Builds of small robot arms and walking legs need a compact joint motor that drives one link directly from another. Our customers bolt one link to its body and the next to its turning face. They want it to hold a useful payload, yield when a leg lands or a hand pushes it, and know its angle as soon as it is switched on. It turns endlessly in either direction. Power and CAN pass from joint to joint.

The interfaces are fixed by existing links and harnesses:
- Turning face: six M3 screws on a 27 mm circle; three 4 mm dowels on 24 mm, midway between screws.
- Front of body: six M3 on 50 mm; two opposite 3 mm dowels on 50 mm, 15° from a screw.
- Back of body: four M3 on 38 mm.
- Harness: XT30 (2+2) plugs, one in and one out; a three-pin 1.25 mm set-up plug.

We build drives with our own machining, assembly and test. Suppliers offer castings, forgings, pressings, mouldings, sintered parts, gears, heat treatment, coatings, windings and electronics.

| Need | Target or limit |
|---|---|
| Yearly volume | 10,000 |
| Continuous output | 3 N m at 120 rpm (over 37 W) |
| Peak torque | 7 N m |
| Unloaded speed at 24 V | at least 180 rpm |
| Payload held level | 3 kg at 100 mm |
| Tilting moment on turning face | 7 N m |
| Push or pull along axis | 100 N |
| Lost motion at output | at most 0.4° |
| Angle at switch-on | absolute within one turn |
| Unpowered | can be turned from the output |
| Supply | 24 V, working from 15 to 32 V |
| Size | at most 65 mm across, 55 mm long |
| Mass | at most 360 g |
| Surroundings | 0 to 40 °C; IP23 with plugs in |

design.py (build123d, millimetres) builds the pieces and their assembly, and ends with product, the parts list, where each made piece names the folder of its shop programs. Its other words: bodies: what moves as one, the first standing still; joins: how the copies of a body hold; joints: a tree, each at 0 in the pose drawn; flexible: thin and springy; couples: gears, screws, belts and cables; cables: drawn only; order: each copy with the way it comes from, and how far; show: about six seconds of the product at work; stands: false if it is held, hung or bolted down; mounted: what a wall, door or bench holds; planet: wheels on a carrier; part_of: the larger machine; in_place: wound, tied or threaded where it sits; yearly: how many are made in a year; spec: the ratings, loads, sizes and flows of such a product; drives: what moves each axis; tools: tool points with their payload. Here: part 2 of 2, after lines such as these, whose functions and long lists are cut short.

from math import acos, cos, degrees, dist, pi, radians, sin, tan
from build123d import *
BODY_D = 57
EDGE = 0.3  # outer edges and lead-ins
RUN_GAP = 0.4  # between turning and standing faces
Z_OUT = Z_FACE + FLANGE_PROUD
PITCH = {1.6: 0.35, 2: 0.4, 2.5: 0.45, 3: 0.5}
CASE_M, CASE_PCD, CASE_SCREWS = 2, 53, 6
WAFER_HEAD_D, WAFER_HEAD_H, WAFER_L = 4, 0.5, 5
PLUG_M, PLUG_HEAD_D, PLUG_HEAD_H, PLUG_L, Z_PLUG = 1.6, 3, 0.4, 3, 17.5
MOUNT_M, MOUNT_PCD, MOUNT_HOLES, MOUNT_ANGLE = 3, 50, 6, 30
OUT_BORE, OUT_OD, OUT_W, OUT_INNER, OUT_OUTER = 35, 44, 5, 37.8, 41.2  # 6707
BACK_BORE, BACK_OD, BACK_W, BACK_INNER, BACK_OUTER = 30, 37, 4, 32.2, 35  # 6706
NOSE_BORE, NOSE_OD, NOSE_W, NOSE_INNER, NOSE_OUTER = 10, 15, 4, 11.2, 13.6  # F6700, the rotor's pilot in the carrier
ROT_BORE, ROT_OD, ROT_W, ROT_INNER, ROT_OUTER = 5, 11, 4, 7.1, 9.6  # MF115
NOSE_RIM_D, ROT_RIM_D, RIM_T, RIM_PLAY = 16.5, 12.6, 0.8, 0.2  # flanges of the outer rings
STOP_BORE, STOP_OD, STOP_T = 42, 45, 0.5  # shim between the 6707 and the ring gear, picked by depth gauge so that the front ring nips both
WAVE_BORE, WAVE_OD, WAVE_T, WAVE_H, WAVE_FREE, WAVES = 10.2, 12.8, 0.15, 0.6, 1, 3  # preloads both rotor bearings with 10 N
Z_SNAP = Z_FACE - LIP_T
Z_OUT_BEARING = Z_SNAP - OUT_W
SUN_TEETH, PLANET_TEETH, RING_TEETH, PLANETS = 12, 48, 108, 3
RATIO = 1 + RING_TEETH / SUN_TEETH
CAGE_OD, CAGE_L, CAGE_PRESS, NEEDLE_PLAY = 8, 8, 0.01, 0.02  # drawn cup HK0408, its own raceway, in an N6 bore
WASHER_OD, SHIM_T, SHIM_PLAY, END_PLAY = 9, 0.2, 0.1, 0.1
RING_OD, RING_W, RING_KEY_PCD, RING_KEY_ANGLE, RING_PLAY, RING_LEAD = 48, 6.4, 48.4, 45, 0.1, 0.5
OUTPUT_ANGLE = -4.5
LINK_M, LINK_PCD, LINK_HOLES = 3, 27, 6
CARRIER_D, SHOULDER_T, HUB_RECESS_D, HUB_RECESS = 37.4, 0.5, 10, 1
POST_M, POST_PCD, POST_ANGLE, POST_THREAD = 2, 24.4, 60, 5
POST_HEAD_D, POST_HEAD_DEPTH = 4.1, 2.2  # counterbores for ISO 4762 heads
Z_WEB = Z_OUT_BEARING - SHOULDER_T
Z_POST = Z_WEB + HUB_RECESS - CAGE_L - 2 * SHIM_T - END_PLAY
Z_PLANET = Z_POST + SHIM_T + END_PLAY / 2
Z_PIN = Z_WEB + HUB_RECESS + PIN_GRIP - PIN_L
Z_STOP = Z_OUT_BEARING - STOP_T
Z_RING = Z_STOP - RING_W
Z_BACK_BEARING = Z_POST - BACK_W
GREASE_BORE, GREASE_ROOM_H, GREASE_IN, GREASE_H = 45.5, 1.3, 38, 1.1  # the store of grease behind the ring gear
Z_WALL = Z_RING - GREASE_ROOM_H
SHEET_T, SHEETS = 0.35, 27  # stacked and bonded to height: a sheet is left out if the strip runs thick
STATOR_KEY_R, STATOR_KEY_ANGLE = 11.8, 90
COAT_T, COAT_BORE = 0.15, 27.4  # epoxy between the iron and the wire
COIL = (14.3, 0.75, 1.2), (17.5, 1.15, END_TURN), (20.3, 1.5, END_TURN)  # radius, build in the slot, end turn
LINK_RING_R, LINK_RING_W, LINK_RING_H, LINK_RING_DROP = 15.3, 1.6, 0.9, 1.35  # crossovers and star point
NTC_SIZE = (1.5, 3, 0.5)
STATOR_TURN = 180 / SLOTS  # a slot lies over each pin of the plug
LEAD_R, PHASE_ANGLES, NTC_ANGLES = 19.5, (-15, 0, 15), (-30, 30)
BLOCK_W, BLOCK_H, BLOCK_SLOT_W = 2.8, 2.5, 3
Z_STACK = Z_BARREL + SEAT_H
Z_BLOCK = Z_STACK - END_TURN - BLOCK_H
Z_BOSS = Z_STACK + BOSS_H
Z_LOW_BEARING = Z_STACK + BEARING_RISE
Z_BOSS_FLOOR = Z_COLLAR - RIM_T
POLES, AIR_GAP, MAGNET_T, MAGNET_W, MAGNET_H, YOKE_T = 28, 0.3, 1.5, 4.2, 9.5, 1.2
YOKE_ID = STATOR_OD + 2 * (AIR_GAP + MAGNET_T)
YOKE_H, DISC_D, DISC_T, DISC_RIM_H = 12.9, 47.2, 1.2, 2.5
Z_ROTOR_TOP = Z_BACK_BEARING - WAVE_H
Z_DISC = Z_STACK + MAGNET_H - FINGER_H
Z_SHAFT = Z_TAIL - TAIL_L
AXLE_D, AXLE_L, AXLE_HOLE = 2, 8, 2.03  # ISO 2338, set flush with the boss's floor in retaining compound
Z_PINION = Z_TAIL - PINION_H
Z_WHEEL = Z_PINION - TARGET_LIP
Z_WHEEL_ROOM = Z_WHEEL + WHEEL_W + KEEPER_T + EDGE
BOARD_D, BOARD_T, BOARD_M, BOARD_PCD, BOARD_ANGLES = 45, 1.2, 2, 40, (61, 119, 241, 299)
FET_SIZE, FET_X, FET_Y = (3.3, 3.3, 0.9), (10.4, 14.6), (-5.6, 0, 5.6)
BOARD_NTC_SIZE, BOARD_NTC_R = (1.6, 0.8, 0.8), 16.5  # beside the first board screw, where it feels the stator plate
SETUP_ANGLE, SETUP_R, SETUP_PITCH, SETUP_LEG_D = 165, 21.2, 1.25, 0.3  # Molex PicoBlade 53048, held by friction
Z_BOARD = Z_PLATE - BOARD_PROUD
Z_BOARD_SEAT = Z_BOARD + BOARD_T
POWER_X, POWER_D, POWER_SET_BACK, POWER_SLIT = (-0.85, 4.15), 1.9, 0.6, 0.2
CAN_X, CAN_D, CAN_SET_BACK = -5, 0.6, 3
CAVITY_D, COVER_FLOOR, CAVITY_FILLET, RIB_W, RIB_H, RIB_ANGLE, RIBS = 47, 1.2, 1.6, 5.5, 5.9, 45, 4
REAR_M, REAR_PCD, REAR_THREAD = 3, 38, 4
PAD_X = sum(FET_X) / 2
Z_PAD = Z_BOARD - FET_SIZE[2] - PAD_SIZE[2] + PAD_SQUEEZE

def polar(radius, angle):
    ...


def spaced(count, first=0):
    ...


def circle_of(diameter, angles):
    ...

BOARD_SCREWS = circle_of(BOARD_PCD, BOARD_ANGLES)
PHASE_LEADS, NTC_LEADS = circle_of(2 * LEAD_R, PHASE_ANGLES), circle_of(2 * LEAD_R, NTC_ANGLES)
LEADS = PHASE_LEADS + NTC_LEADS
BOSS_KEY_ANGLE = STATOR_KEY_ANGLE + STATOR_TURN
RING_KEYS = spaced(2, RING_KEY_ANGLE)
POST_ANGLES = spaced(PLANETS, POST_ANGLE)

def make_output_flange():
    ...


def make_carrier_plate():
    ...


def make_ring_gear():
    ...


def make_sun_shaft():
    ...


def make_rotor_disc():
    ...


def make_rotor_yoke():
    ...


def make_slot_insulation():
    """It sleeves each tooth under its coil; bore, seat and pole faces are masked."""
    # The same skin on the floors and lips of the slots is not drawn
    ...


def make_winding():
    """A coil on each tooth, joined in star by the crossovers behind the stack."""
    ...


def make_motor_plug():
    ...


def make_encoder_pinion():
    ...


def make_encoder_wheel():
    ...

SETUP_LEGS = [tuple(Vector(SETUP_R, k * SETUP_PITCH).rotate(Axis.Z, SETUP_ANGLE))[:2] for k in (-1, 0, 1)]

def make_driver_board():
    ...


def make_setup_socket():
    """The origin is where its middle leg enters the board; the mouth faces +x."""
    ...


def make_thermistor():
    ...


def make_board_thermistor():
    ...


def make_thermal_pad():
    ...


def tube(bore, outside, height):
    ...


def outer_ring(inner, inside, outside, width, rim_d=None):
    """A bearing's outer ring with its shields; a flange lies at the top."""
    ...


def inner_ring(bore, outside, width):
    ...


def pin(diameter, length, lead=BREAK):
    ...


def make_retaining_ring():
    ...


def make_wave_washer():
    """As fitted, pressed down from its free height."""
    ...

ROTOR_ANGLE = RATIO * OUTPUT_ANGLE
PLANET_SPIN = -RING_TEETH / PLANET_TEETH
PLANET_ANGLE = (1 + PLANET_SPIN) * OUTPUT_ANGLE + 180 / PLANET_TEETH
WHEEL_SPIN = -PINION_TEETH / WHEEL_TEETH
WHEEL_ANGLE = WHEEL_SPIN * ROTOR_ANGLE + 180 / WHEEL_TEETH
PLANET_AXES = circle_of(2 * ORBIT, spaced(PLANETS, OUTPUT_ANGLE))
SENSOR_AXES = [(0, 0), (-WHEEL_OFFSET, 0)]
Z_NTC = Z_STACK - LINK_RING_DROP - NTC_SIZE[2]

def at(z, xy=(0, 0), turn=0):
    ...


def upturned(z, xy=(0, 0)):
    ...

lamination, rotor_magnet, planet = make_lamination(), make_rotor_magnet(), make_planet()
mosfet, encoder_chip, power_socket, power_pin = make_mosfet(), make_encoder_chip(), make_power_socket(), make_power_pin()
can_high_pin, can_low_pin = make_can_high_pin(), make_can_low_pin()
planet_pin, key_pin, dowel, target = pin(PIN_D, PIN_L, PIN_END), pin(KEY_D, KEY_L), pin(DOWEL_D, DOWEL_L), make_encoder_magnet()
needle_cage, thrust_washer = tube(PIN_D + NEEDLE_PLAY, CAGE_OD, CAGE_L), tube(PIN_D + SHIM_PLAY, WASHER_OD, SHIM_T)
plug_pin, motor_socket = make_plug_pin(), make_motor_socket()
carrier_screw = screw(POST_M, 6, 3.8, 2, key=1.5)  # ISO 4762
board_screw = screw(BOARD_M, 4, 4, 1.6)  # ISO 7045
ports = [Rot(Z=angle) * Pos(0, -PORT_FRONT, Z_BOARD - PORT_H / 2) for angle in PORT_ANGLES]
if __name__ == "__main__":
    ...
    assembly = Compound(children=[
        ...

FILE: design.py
        at(Z_POST, turn=OUTPUT_ANGLE) * make_output_flange(),  # Output flange-1
        at(Z_BACK_BEARING, turn=OUTPUT_ANGLE) * make_carrier_plate(),  # Carrier plate-1
        *[Rot(Z=OUTPUT_ANGLE) * upturned(Z_BACK_BEARING + POST_HEAD_DEPTH, xy) * carrier_screw for xy in circle_of(POST_PCD, POST_ANGLES)],  # Carrier screw
        *[at(Z_PIN, xy) * planet_pin for xy in PLANET_AXES],  # Planet pin
        *[at(z, xy) * thrust_washer for z in (Z_WEB + HUB_RECESS - SHIM_T, Z_POST) for xy in PLANET_AXES],  # Thrust washer
        *[at(Z_PLANET, xy) * needle_cage for xy in PLANET_AXES],  # Needle cage
        *[at(Z_PLANET, xy, PLANET_ANGLE) * planet for xy in PLANET_AXES],  # Planet
        at(Z_RING) * make_ring_gear(),  # Ring gear-1
        at(Z_WALL) * tube(GREASE_IN, GREASE_BORE, GREASE_H),  # Gear grease-1
        *[at(Z_RING, xy) * key_pin for xy in circle_of(RING_KEY_PCD, RING_KEYS)],  # Key pin
        at(Z_STACK, polar(STATOR_KEY_R, BOSS_KEY_ANGLE)) * key_pin,  # Key pin-3
        at(Z_OUT_BEARING) * inner_ring(OUT_BORE, OUT_INNER, OUT_W),  # Output bearing inner ring-1
        at(Z_OUT_BEARING) * outer_ring(OUT_INNER, OUT_OUTER, OUT_OD, OUT_W),  # Output bearing outer ring-1
        at(Z_SNAP) * make_retaining_ring(),  # Retaining ring-1
        at(Z_STOP) * tube(STOP_BORE, STOP_OD, STOP_T),  # Bearing shim-1
        at(Z_BACK_BEARING) * inner_ring(BACK_BORE, BACK_INNER, BACK_W),  # Carrier bearing inner ring-1
        at(Z_BACK_BEARING) * outer_ring(BACK_INNER, BACK_OUTER, BACK_OD, BACK_W),  # Carrier bearing outer ring-1
        *[at(Z_STACK + k * SHEET_T, turn=STATOR_TURN) * lamination for k in range(SHEETS)],  # Lamination
        at(Z_STACK, turn=STATOR_TURN) * make_slot_insulation(),  # Slot insulation-1
        at(Z_STACK, turn=STATOR_TURN) * make_winding(),  # Stator winding-1
        at(Z_NTC, (LINK_RING_R, 0)) * make_thermistor(),  # Thermistor-1
        at(Z_BLOCK) * make_motor_plug(),  # Motor plug-1
        *[at(Z_BLOCK, xy) * plug_pin for xy in LEADS],  # Plug pin
        at(Z_SHAFT, turn=ROTOR_ANGLE) * make_sun_shaft(),  # Sun shaft-1
        at(Z_DISC, turn=ROTOR_ANGLE) * make_rotor_disc(),  # Rotor disc-1
        at(Z_ROTOR_TOP - YOKE_H) * make_rotor_yoke(),  # Rotor yoke-1
        *[at(Z_STACK, polar(YOKE_ID / 2, a), a) * rotor_magnet for a in spaced(POLES, ROTOR_ANGLE)],  # Rotor magnet
        at(Z_LOW_BEARING) * inner_ring(ROT_BORE, ROT_INNER, ROT_W),  # Rotor bearing inner ring-1
        at(Z_LOW_BEARING) * outer_ring(ROT_INNER, ROT_OUTER, ROT_OD, ROT_W, ROT_RIM_D),  # Rotor bearing outer ring-1
        at(Z_BACK_BEARING) * inner_ring(NOSE_BORE, NOSE_INNER, NOSE_W),  # Pilot bearing inner ring-1
        upturned(Z_BACK_BEARING + NOSE_W) * outer_ring(NOSE_INNER, NOSE_OUTER, NOSE_OD, NOSE_W, NOSE_RIM_D),  # Pilot bearing outer ring-1
        at(Z_ROTOR_TOP) * make_wave_washer(),  # Wave washer-1
        at(Z_PINION, turn=ROTOR_ANGLE) * make_encoder_pinion(),  # Encoder pinion-1
        at(Z_WHEEL, SENSOR_AXES[1], WHEEL_ANGLE) * make_encoder_wheel(),  # Encoder wheel-1
        at(Z_BOSS_FLOOR - AXLE_L, SENSOR_AXES[1]) * pin(AXLE_D, AXLE_L),  # Encoder axle-1
        *[at(Z_PINION, xy) * target for xy in SENSOR_AXES],  # Encoder magnet
        at(Z_BOARD) * make_driver_board(),  # Driver board-1
        *[upturned(Z_BOARD, xy) * board_screw for xy in BOARD_SCREWS],  # Board screw
        *[at(Z_BOARD_SEAT, xy) * encoder_chip for xy in SENSOR_AXES],  # Encoder chip
        *[at(Z_BOARD_SEAT, xy) * motor_socket for xy in LEADS],  # Motor socket
        *[upturned(Z_BOARD, (x, y)) * mosfet for y in FET_Y for x in FET_X],  # MOSFET
        upturned(Z_BOARD, polar(BOARD_NTC_R, BOARD_ANGLES[0])) * make_board_thermistor(),  # Board thermistor-1
        at(Z_PAD, (PAD_X, 0)) * make_thermal_pad(),  # Thermal pad-1
        at(Z_BOARD, SETUP_LEGS[1], SETUP_ANGLE) * make_setup_socket(),  # Setup socket-1
        *[port * power_socket for port in ports],  # Power socket
        *[port * Pos(X=x) * power_pin for port in ports for x in POWER_X],  # Power pin
        *[port * Pos(X=CAN_X) * can_high_pin for port in ports],  # CAN high pin
        *[port * Pos(X=CAN_X) * can_low_pin for port in ports],  # CAN low pin
    ])


def copies(name, count, first=1):
    return [f"{name}-{k}" for k in range(first, first + count)]


def rings(bearing):
    return [f"{bearing} bearing inner ring-1", f"{bearing} bearing outer ring-1"]


def from_front(names, travel=30):
    return {"put": names, "from": [0, 0, 1], "travel": travel}


def from_back(names, travel=30):
    return {"put": names, "from": [0, 0, -1], "travel": travel}


def phase_lead(xy):
    """The end of a phase, out of its slot and down onto its pin."""
    return {"d": 0.45, "finish": "copper", "through": [["housing", [*xy, z], [0, 0, -1]] for z in (Z_STACK - RUN_GAP, Z_BLOCK + BLOCK_H)]}


def sensor_lead(angle):
    """From the thermistor along the crossovers, then out between two coils onto its pin."""
    way, level, outward = angle / abs(angle), Z_BLOCK + BLOCK_H, [*polar(1, angle), 0]
    return {"d": 0.3, "finish": "white plastic", "through": [
        ["housing", [LINK_RING_R, way * NTC_SIZE[1] / 2, level], [0, way, 0]],
        ["housing", [*polar(LINK_RING_R, 0.8 * angle), level], [*polar(1, 0.8 * angle + way * 90), 0]],
        *[["housing", [*polar(radius, angle), level + COAT_T], outward] for radius in (COIL[1][0], LEAD_R)]]}


def anodised(folder):
    return {"folder": folder, "material": "aluminium 6061-T6", "finish": "black anodised"}


XT30 = "XT30PW (2+2)-M power and CAN socket 15 A"
OUTPUT_BEARING = "sealed ball bearing 6707-2RS 35x44x5, clearance C3"
CARRIER_BEARING = "sealed ball bearing 6706-2RS 30x37x4, clearance C3"
PILOT_BEARING = "sealed flanged ball bearing F6700-2RS 10x15x4, clearance C3"
ROTOR_BEARING = "flanged ball bearing MF115ZZ 5x11x4, clearance MC4"
LAMINATIONS, MAGNETS = copies("Lamination", SHEETS), copies("Rotor magnet", POLES)
PLUG_PINS, MOTOR_SOCKETS = copies("Plug pin", len(LEADS)), copies("Motor socket", len(LEADS))
RATED_TORQUE, PEAK_TORQUE = 3, 7

product = {
    "name": "Robot joint actuator, 24 V, 10:1, with two encoders",
    "yearly": 10000,
    "pieces": {
        "Rear cover": anodised("rear_cover"),
        "Stator plate": anodised("stator_plate"),
        "Barrel": anodised("barrel"),
        "Front ring": anodised("front_ring"),
        "Output flange": {"folder": "output_flange", "material": "aluminium 7075-T6", "finish": "aluminium"},
        "Carrier plate": {"folder": "carrier_plate", "material": "aluminium 7075-T6", "finish": "aluminium"},
        "Ring gear": {"folder": "ring_gear", "material": "alloy steel 42CrMo4", "finish": "steel"},
        "Planet": {"folder": "planet", "material": "case-hardening steel 16MnCr5", "finish": "steel"},
        "Sun shaft": {"folder": "sun_shaft", "material": "case-hardening steel 16MnCr5", "finish": "steel"},
        "Rotor disc": {"folder": "rotor_disc", "material": "aluminium 7075-T6", "finish": "aluminium"},
        "Rotor yoke": {"folder": "rotor_yoke", "material": "structural steel S355", "finish": "blackened steel"},
        "Lamination": {"folder": "lamination", "material": "electrical steel M270-35A", "finish": "steel"},
        "Encoder pinion": {"folder": "encoder_pinion", "material": "brass C360", "finish": "brass"},
        "Encoder wheel": {"folder": "encoder_wheel", "material": "acetal (POM)", "finish": "white plastic"},
        "Driver board": {"folder": "driver_board", "material": "FR4", "finish": "green plastic"},
        "Motor plug": {"folder": "motor_plug", "material": "PBT-GF30 V0", "finish": "black plastic"},
        # Only powder and wire are bought: the one is fused on the hot stack, the other wound over it
        "Slot insulation": {"bought": "epoxy resin insulating powder, class F, fused 0.15 thick", "material": "resin", "finish": "green plastic", "grams": 1.1},
        "Stator winding": {"bought": "enamelled copper wire 0.45, 19 turns a tooth: three-phase motor stator winding in star, 24 V 37 W",
                           "material": "copper", "finish": "copper", "grams": 18},
        "Rotor magnet": {"bought": "NdFeB N45SH arc magnet 9.5x4.2x1.5", "finish": "nickel", "grams": 0.45},
        "Encoder magnet": {"bought": "NdFeB diametral disc magnet 4x1.5", "finish": "nickel", "grams": 0.14},
        "Output bearing inner ring": {"bought": OUTPUT_BEARING, "finish": "steel", "grams": 6},
        "Output bearing outer ring": {"bought": OUTPUT_BEARING, "finish": "steel", "grams": 9},
        "Carrier bearing inner ring": {"bought": CARRIER_BEARING, "finish": "steel", "grams": 3},
        "Carrier bearing outer ring": {"bought": CARRIER_BEARING, "finish": "steel", "grams": 4.6},
        "Pilot bearing inner ring": {"bought": PILOT_BEARING, "finish": "steel", "grams": 0.6},
        "Pilot bearing outer ring": {"bought": PILOT_BEARING, "finish": "steel", "grams": 1.5},
        "Rotor bearing inner ring": {"bought": ROTOR_BEARING, "finish": "steel", "grams": 0.5},
        "Rotor bearing outer ring": {"bought": ROTOR_BEARING, "finish": "steel", "grams": 1.2},
        "Needle cage": {"bought": "drawn cup needle roller bearing HK0408 4x8x8", "finish": "steel", "grams": 1.6},
        "Planet pin": {"bought": "hardened and ground bearing roller DIN 5402-3 4x13.8, h5, 60 HRC", "material": "bearing steel 100Cr6",
                       "finish": "steel", "grams": 1.35},
        "Thrust washer": {"bought": "hardened shim washer 4x9x0.2", "material": "spring steel", "finish": "steel", "grams": 0.08},
        "Bearing shim": {"bought": "precision shim ring 42x45x0.5", "material": "spring steel", "finish": "steel", "grams": 0.8},
        "Retaining ring": {"bought": "light single-turn retaining ring for a shaft of 35, 0.6 thick", "material": "spring steel",
                           "finish": "steel", "grams": 0.9, "flexible": True},
        "Wave washer": {"bought": f"bearing preload wave washer {WAVE_BORE}x{WAVE_OD}x{WAVE_T}, free height {WAVE_FREE}, 10 N at {WAVE_H}",
                        "material": "spring steel", "finish": "blackened steel", "grams": 0.06},
        # Drawn is the store; the rest lies on the teeth, needles and thrust washers
        "Gear grease": {"bought": "synthetic lithium EP gear grease NLGI 2, -40 to 150 C", "material": "grease", "finish": "#c8a040 plastic", "grams": 1},
        "Key pin": {"bought": "ISO2338 2x8"},
        "Dowel": {"bought": "ISO2338 2x12"},
        "Front screw": {"bought": "ISO4762 M2x6", "finish": "blackened steel"},
        "Cover screw": {"bought": "ISO10642 M2.5x10", "finish": "blackened steel"},
        "Carrier screw": {"bought": "ISO4762 M2x6", "finish": "blackened steel"},
        "Board screw": {"bought": "ISO7045 M2x4"},
        "Plate screw": {"bought": "wafer-head screw M2x5", "material": "steel", "finish": "blackened steel", "grams": 0.15,
                        "threads": [{"male": True, "d": CASE_M, "pitch": PITCH[CASE_M], "from": [0, 0, 0], "to": [0, 0, -WAFER_L]}]},
        "Side screw": {"bought": "wafer-head screw M1.6x3, stainless", "material": "stainless steel 304", "finish": "stainless steel", "grams": 0.06,
                       "threads": [{"male": True, "d": PLUG_M, "pitch": PITCH[PLUG_M], "from": [0, 0, 0], "to": [0, 0, -PLUG_L]}]},
        "Encoder axle": {"bought": "ISO2338 2x8"},
        "Thermistor": {"bought": "film NTC thermistor 10k", "finish": "brown plastic", "grams": 0.02},
        "Board thermistor": {"bought": "chip NTC thermistor 10k, 1.6x0.8", "finish": "black plastic", "grams": 0.01},
        "Plug pin": {"bought": "gold-plated terminal pin 1.0 with collar and solder cup, 8 A", "material": "brass C360", "finish": "gold", "grams": 0.05},
        "Motor socket": {"bought": "gold-plated PCB pin socket for 1.0 pins, 8 A", "material": "brass C360", "finish": "gold", "grams": 0.05},
        "Encoder chip": {"bought": "MA732 14-bit magnetic angle sensor chip, 3.3 V", "finish": "black plastic", "grams": 0.03},
        "MOSFET": {"bought": "CSD18543Q3A MOSFET chip 60 V 12 A", "finish": "black plastic", "grams": 0.03},
        "Thermal pad": {"bought": "silicone thermal pad 8x14.6x1", "material": "silicone", "finish": "blue rubber", "grams": 0.3},
        "Setup socket": {"bought": "Molex PicoBlade 53048-0310 side-entry socket, three pins at 1.25", "finish": "white plastic", "grams": 0.15},
        "Power socket": {"bought": XT30, "material": "PA6", "finish": "black plastic", "grams": 0.5},
        "Power pin": {"bought": XT30, "material": "brass C360", "finish": "gold", "grams": 0.3},
        "CAN high pin": {"bought": XT30, "material": "brass C260", "finish": "gold", "grams": 0.03},
        "CAN low pin": {"bought": XT30, "material": "brass C260", "finish": "gold", "grams": 0.04},
    },
    "bodies": {
        "housing": ["Barrel-1"],
        "output": ["Output flange-1", "Carrier plate-1", "Retaining ring-1", *copies("Carrier screw", PLANETS), *copies("Planet pin", PLANETS),
                   *copies("Thrust washer", 2 * PLANETS), "Output bearing inner ring-1", "Carrier bearing inner ring-1", "Pilot bearing outer ring-1"],
        "rotor": ["Sun shaft-1", "Rotor disc-1", "Rotor yoke-1", *MAGNETS, "Rotor bearing inner ring-1", "Pilot bearing inner ring-1",
                  "Wave washer-1", "Encoder pinion-1", "Encoder magnet-1"],
        # The needles roll inside their cup, which turns with the planet
        **{f"planet {k}": [f"Planet-{k}", f"Needle cage-{k}"] for k in range(1, PLANETS + 1)},
        "encoder wheel": ["Encoder wheel-1", "Encoder magnet-2"],
    },
    # Every screw is set with medium threadlocker, which is not listed as a join
    "joins": [
        # Retaining compound for 150 C; the 6706 takes no thrust, and sets where the carrier puts it
        *[[name, "Barrel-1", "glue"] for name in ["Ring gear-1", *copies("Key pin", 2), "Carrier bearing outer ring-1"]],
        *[[name, "Front ring-1", "glue"] for name in ("Output bearing outer ring-1", "Bearing shim-1")],
        ["Pilot bearing outer ring-1", "Carrier plate-1", "glue"],
        ["Rotor bearing outer ring-1", "Stator plate-1", "glue"],
        ["Carrier bearing inner ring-1", "Carrier plate-1", "press"],
        ["Output bearing inner ring-1", "Output flange-1", "press"],
        *[[name, "Output flange-1", "press"] for name in copies("Planet pin", PLANETS)],
        *[[f"Needle cage-{k}", f"Planet-{k}", "press"] for k in range(1, PLANETS + 1)],
        *[[name, "Stator plate-1", "press"] for name in copies("Dowel", 2)],  # m6 tapped into H7, and captive between cover and barrel
        ["Encoder axle-1", "Stator plate-1", "glue"],
        *[[name, "Sun shaft-1", "press"] for name in ("Rotor bearing inner ring-1", "Rotor disc-1", "Encoder pinion-1")],
        ["Rotor yoke-1", "Rotor disc-1", "press"],
        *[[name, "Rotor yoke-1", "glue"] for name in MAGNETS],
        *[[upper, lower, "glue"] for lower, upper in zip(LAMINATIONS, LAMINATIONS[1:])],  # bonding varnish over the phosphate that insulates the sheets
        *[[name, "Stator plate-1", "glue"] for name in LAMINATIONS[:int((Z_BOSS - EDGE - Z_STACK) / SHEET_T)]],
        ["Key pin-3", "Stator plate-1", "glue"],
        *[["Slot insulation-1", name, "glue"] for name in (LAMINATIONS[0], LAMINATIONS[-1])],
        ["Stator winding-1", "Slot insulation-1", "glue"],  # varnish
        ["Thermistor-1", "Stator winding-1", "glue"],
        ["Motor plug-1", "Stator winding-1", "glue"],  # epoxy, which also pots the soldered ends of the wires
        ["Motor plug-1", "Stator plate-1", "glue"],
        *[["Motor plug-1", name, "overmould"] for name in PLUG_PINS],
        ["Encoder magnet-1", "Encoder pinion-1", "glue"],
        ["Encoder wheel-1", "Encoder magnet-2", "overmould"],  # it is magnetised after moulding
        *[[name, "Driver board-1", "solder"]
          for name in [*copies("MOSFET", 6), *copies("Encoder chip", 2), *copies("Power socket", 2), *MOTOR_SOCKETS, "Setup socket-1", "Board thermistor-1"]],
        ["Thermal pad-1", "Rear cover-1", "glue"],  # its adhesive side
    ],
    "joints": [
        {"name": "output", "type": "hinge", "on": "housing", "moves": "output", "at": [0, 0, Z_OUT_BEARING + OUT_W / 2], "axis": [0, 0, 1]},
        {"name": "rotor", "type": "hinge", "on": "housing", "moves": "rotor", "at": [0, 0, Z_LOW_BEARING + ROT_W / 2], "axis": [0, 0, 1]},
        *[{"name": f"planet {k}", "type": "hinge", "on": "output", "moves": f"planet {k}", "at": [*xy, Z_PLANET + CAGE_L / 2], "axis": [0, 0, 1]}
          for k, xy in enumerate(PLANET_AXES, 1)],
        {"name": "encoder wheel", "type": "hinge", "on": "housing", "moves": "encoder wheel", "at": [*SENSOR_AXES[1], Z_WHEEL_ROOM], "axis": [0, 0, 1]},
    ],
    "couples": [
        # The sun drives all three planets, and they the output; the couples are reckoned back from the output
        {"follows": "rotor", "drive": "output", "ratio": RATIO, "between": ["Sun shaft-1", "Planet-1"], "planet": True},
        *[{"follows": f"planet {k}", "drive": "output", "ratio": PLANET_SPIN, "between": [f"Planet-{k}", "Ring gear-1"], "planet": True}
          for k in range(1, PLANETS + 1)],
        {"follows": "encoder wheel", "drive": "rotor", "ratio": WHEEL_SPIN, "between": ["Encoder wheel-1", "Encoder pinion-1"]},
    ],
    "drives": [{"joint": "output", "by": ["Stator winding-1", "Rotor magnet-1"], "rated": RATED_TORQUE, "peak": PEAK_TORQUE, "speed": 1200, "brake": False}],
    # The rated torque holds this payload 100 from a level axis, on a link that is not part of the unit
    "tools": [{"on": "Output flange-1", "at": [0, 0, Z_OUT], "payload_kg": 3}],
    # Rails: 24 V (15 to 32 V) comes in at either XT30 socket, 15 A, and passes on to the other, as does CAN;
    # 3.3 V, 0.6 A, comes from the step-down converter U5 for the controller, both encoders and the CAN transceiver.
    # The bus has six ceramic capacitors of 10 uF 100 V; its suppressor clamps at 53 V, under the rating of every part on it.
    # Motor: three phases from the bridge Q1 to Q6 (gate driver U2) through pins and sockets of 8 A, 0.94 N m an ampere before the gears' losses:
    # 3.4 A for the rated torque and 8.1 A for the peak, under the cut-out at 9.8 A; 211 rpm unloaded.
    # Winding thermistor: two leads through the same plug to the controller's ADC.
    # Board thermistor: to the same ADC, for the body's heat; the controller warns over CAN at 55 C; at 60 C it cuts the drive current and shorts the phases, so that a load sinks slowly.
    # Encoders U3 and U4 sit on the board, on SPI, their filters at 370 Hz: under 2 electrical degrees of lag with the peak torque on the payload;
    # each magnet turns the other's field by up to 5 degrees, which a calibration over one output turn takes out.
    # There is no brake, fan, fuse or stop button: the robot fuses and cuts the 24 V, and U2 drops the gates on a fault.
    # That lets a load fall: the stored charge that must short the phases instead is still to be designed.
    "cables": [*[phase_lead(xy) for xy in PHASE_LEADS], *[sensor_lead(angle) for angle in NTC_ANGLES]],
    "order": [
        # The plug is not pushed on but moulded round its pins
        {"group": "plug", "steps": [{"put": PLUG_PINS}, from_front(["Motor plug-1"], 10)]},
        # The five wires are soldered to the plug's pins on the open stator
        {"group": "stator", "steps": [
            {"put": LAMINATIONS[:1]}, *[from_front([name], 5) for name in LAMINATIONS[1:]], {"put": ["Slot insulation-1"], "in_place": "poured"},
            {"put": ["Stator winding-1"], "in_place": "wound"}, from_back(["Thermistor-1"], 5), from_back(["@plug"], 10)]},
        # The rotor is balanced before it gets its bearing
        {"group": "rotor", "steps": [
            {"put": ["Sun shaft-1"]}, from_front(["Rotor disc-1"]), from_back(["Rotor yoke-1"]), from_back(MAGNETS), from_back(rings("Rotor"))]},
        # The wheel is not pushed on but moulded round its magnet
        {"group": "wheel", "steps": [{"put": ["Encoder magnet-2"]}, from_front(["Encoder wheel-1"], 5)]},
        # The pinion is pressed on with the sun's end on an anvil, so that no force passes through balls; grease holds the wave washer
        {"group": "motor", "steps": [
            {"put": ["Stator plate-1"]}, from_front([*copies("Dowel", 2), "Key pin-3", "Encoder axle-1"]), from_front(["@stator"]), from_front(["@rotor"]),
            from_back(["@wheel"]), from_back(["Encoder pinion-1"]), from_back(["Encoder magnet-1"]), from_front(["Wave washer-1"])]},
        *[{"group": f"planet {k}", "steps": [{"put": [f"Planet-{k}"]}, from_front([f"Needle cage-{k}"], 10)]} for k in range(1, PLANETS + 1)],
        {"group": "back plate", "steps": [{"put": ["Carrier plate-1"]}, from_back(rings("Pilot"))]},
        # Needles, washers and teeth are greased as they go in
        {"group": "carrier", "steps": [
            {"put": ["Output flange-1"]}, from_back(copies("Planet pin", PLANETS)), from_front(rings("Output")), from_front(["Retaining ring-1"]),
            from_front(["Front ring-1"]), from_back(["Bearing shim-1"]), from_back(copies("Thrust washer", PLANETS)),
            *[from_back([f"@planet {k}"]) for k in range(1, PLANETS + 1)], from_back(copies("Thrust washer", PLANETS, PLANETS + 1)),
            from_back(["@back plate"]), from_back(copies("Carrier screw", PLANETS)), from_back(rings("Carrier"))]},
        {"group": "driver", "steps": [
            {"put": ["Driver board-1"]}, from_front([*copies("Encoder chip", 2), *MOTOR_SOCKETS]), from_back([*copies("MOSFET", 6), "Setup socket-1", "Board thermistor-1"]),
            *[from_back([f"Power socket-{k}", *copies("Power pin", 2, 2 * k - 1), f"CAN high pin-{k}", f"CAN low pin-{k}"]) for k in (1, 2)]]},
        {"group": "cover", "steps": [{"put": ["Rear cover-1"]}, from_front(["Thermal pad-1"])]},
        {"put": ["Barrel-1"]}, from_front(["Gear grease-1"]),  # a bead from a metering valve
        # The ring slips in, and is turned until its grooves meet the barrel's; the pins then go into whole holes
        from_front(["Ring gear-1"]), from_front(copies("Key pin", 2)),
        from_front(["@carrier"]), from_front(copies("Front screw", CASE_SCREWS)),
        from_back(["@motor"], 40), from_back(copies("Plate screw", CASE_SCREWS)),
        from_back(["@driver"]), from_back(copies("Board screw", len(BOARD_SCREWS))),
        from_back(["@cover"]), from_back(copies("Cover screw", RIBS)),
        {"put": ["Side screw-1"], "from": [-1, 0, 0], "travel": 10},
    ],
    "show": [
        {"move": {"output": 90}, "seconds": 1.2},
        {"move": {"output": -90}, "seconds": 1.6},
        {"move": {"output": 0}, "seconds": 1},
        {"move": {"output": 360}, "seconds": 2.4, "steady": True},
    ],
    "part_of": "robot arm or leg",
    "stands": False,
    "mounted": ["Rear cover-1"],  # a robot may hold the front ring instead
    "spec": {
        "size": [BODY_D, BODY_D, Z_OUT], "grams": 300, "volts": 24, "watts": 37,  # at the flange; about 53 W are drawn
        "ip": 23,  # with the plugs in: the gear room is sealed, each socket fills its window, and the board is lacquered
        "mates": [["Output flange-1", f"PCD {LINK_PCD}"], ["Front ring-1", f"PCD {MOUNT_PCD}"], ["Rear cover-1", f"PCD {REAR_PCD}"]],
        "loads": [{"joint": "output", "newton_metres": PEAK_TORQUE}],
    },
}
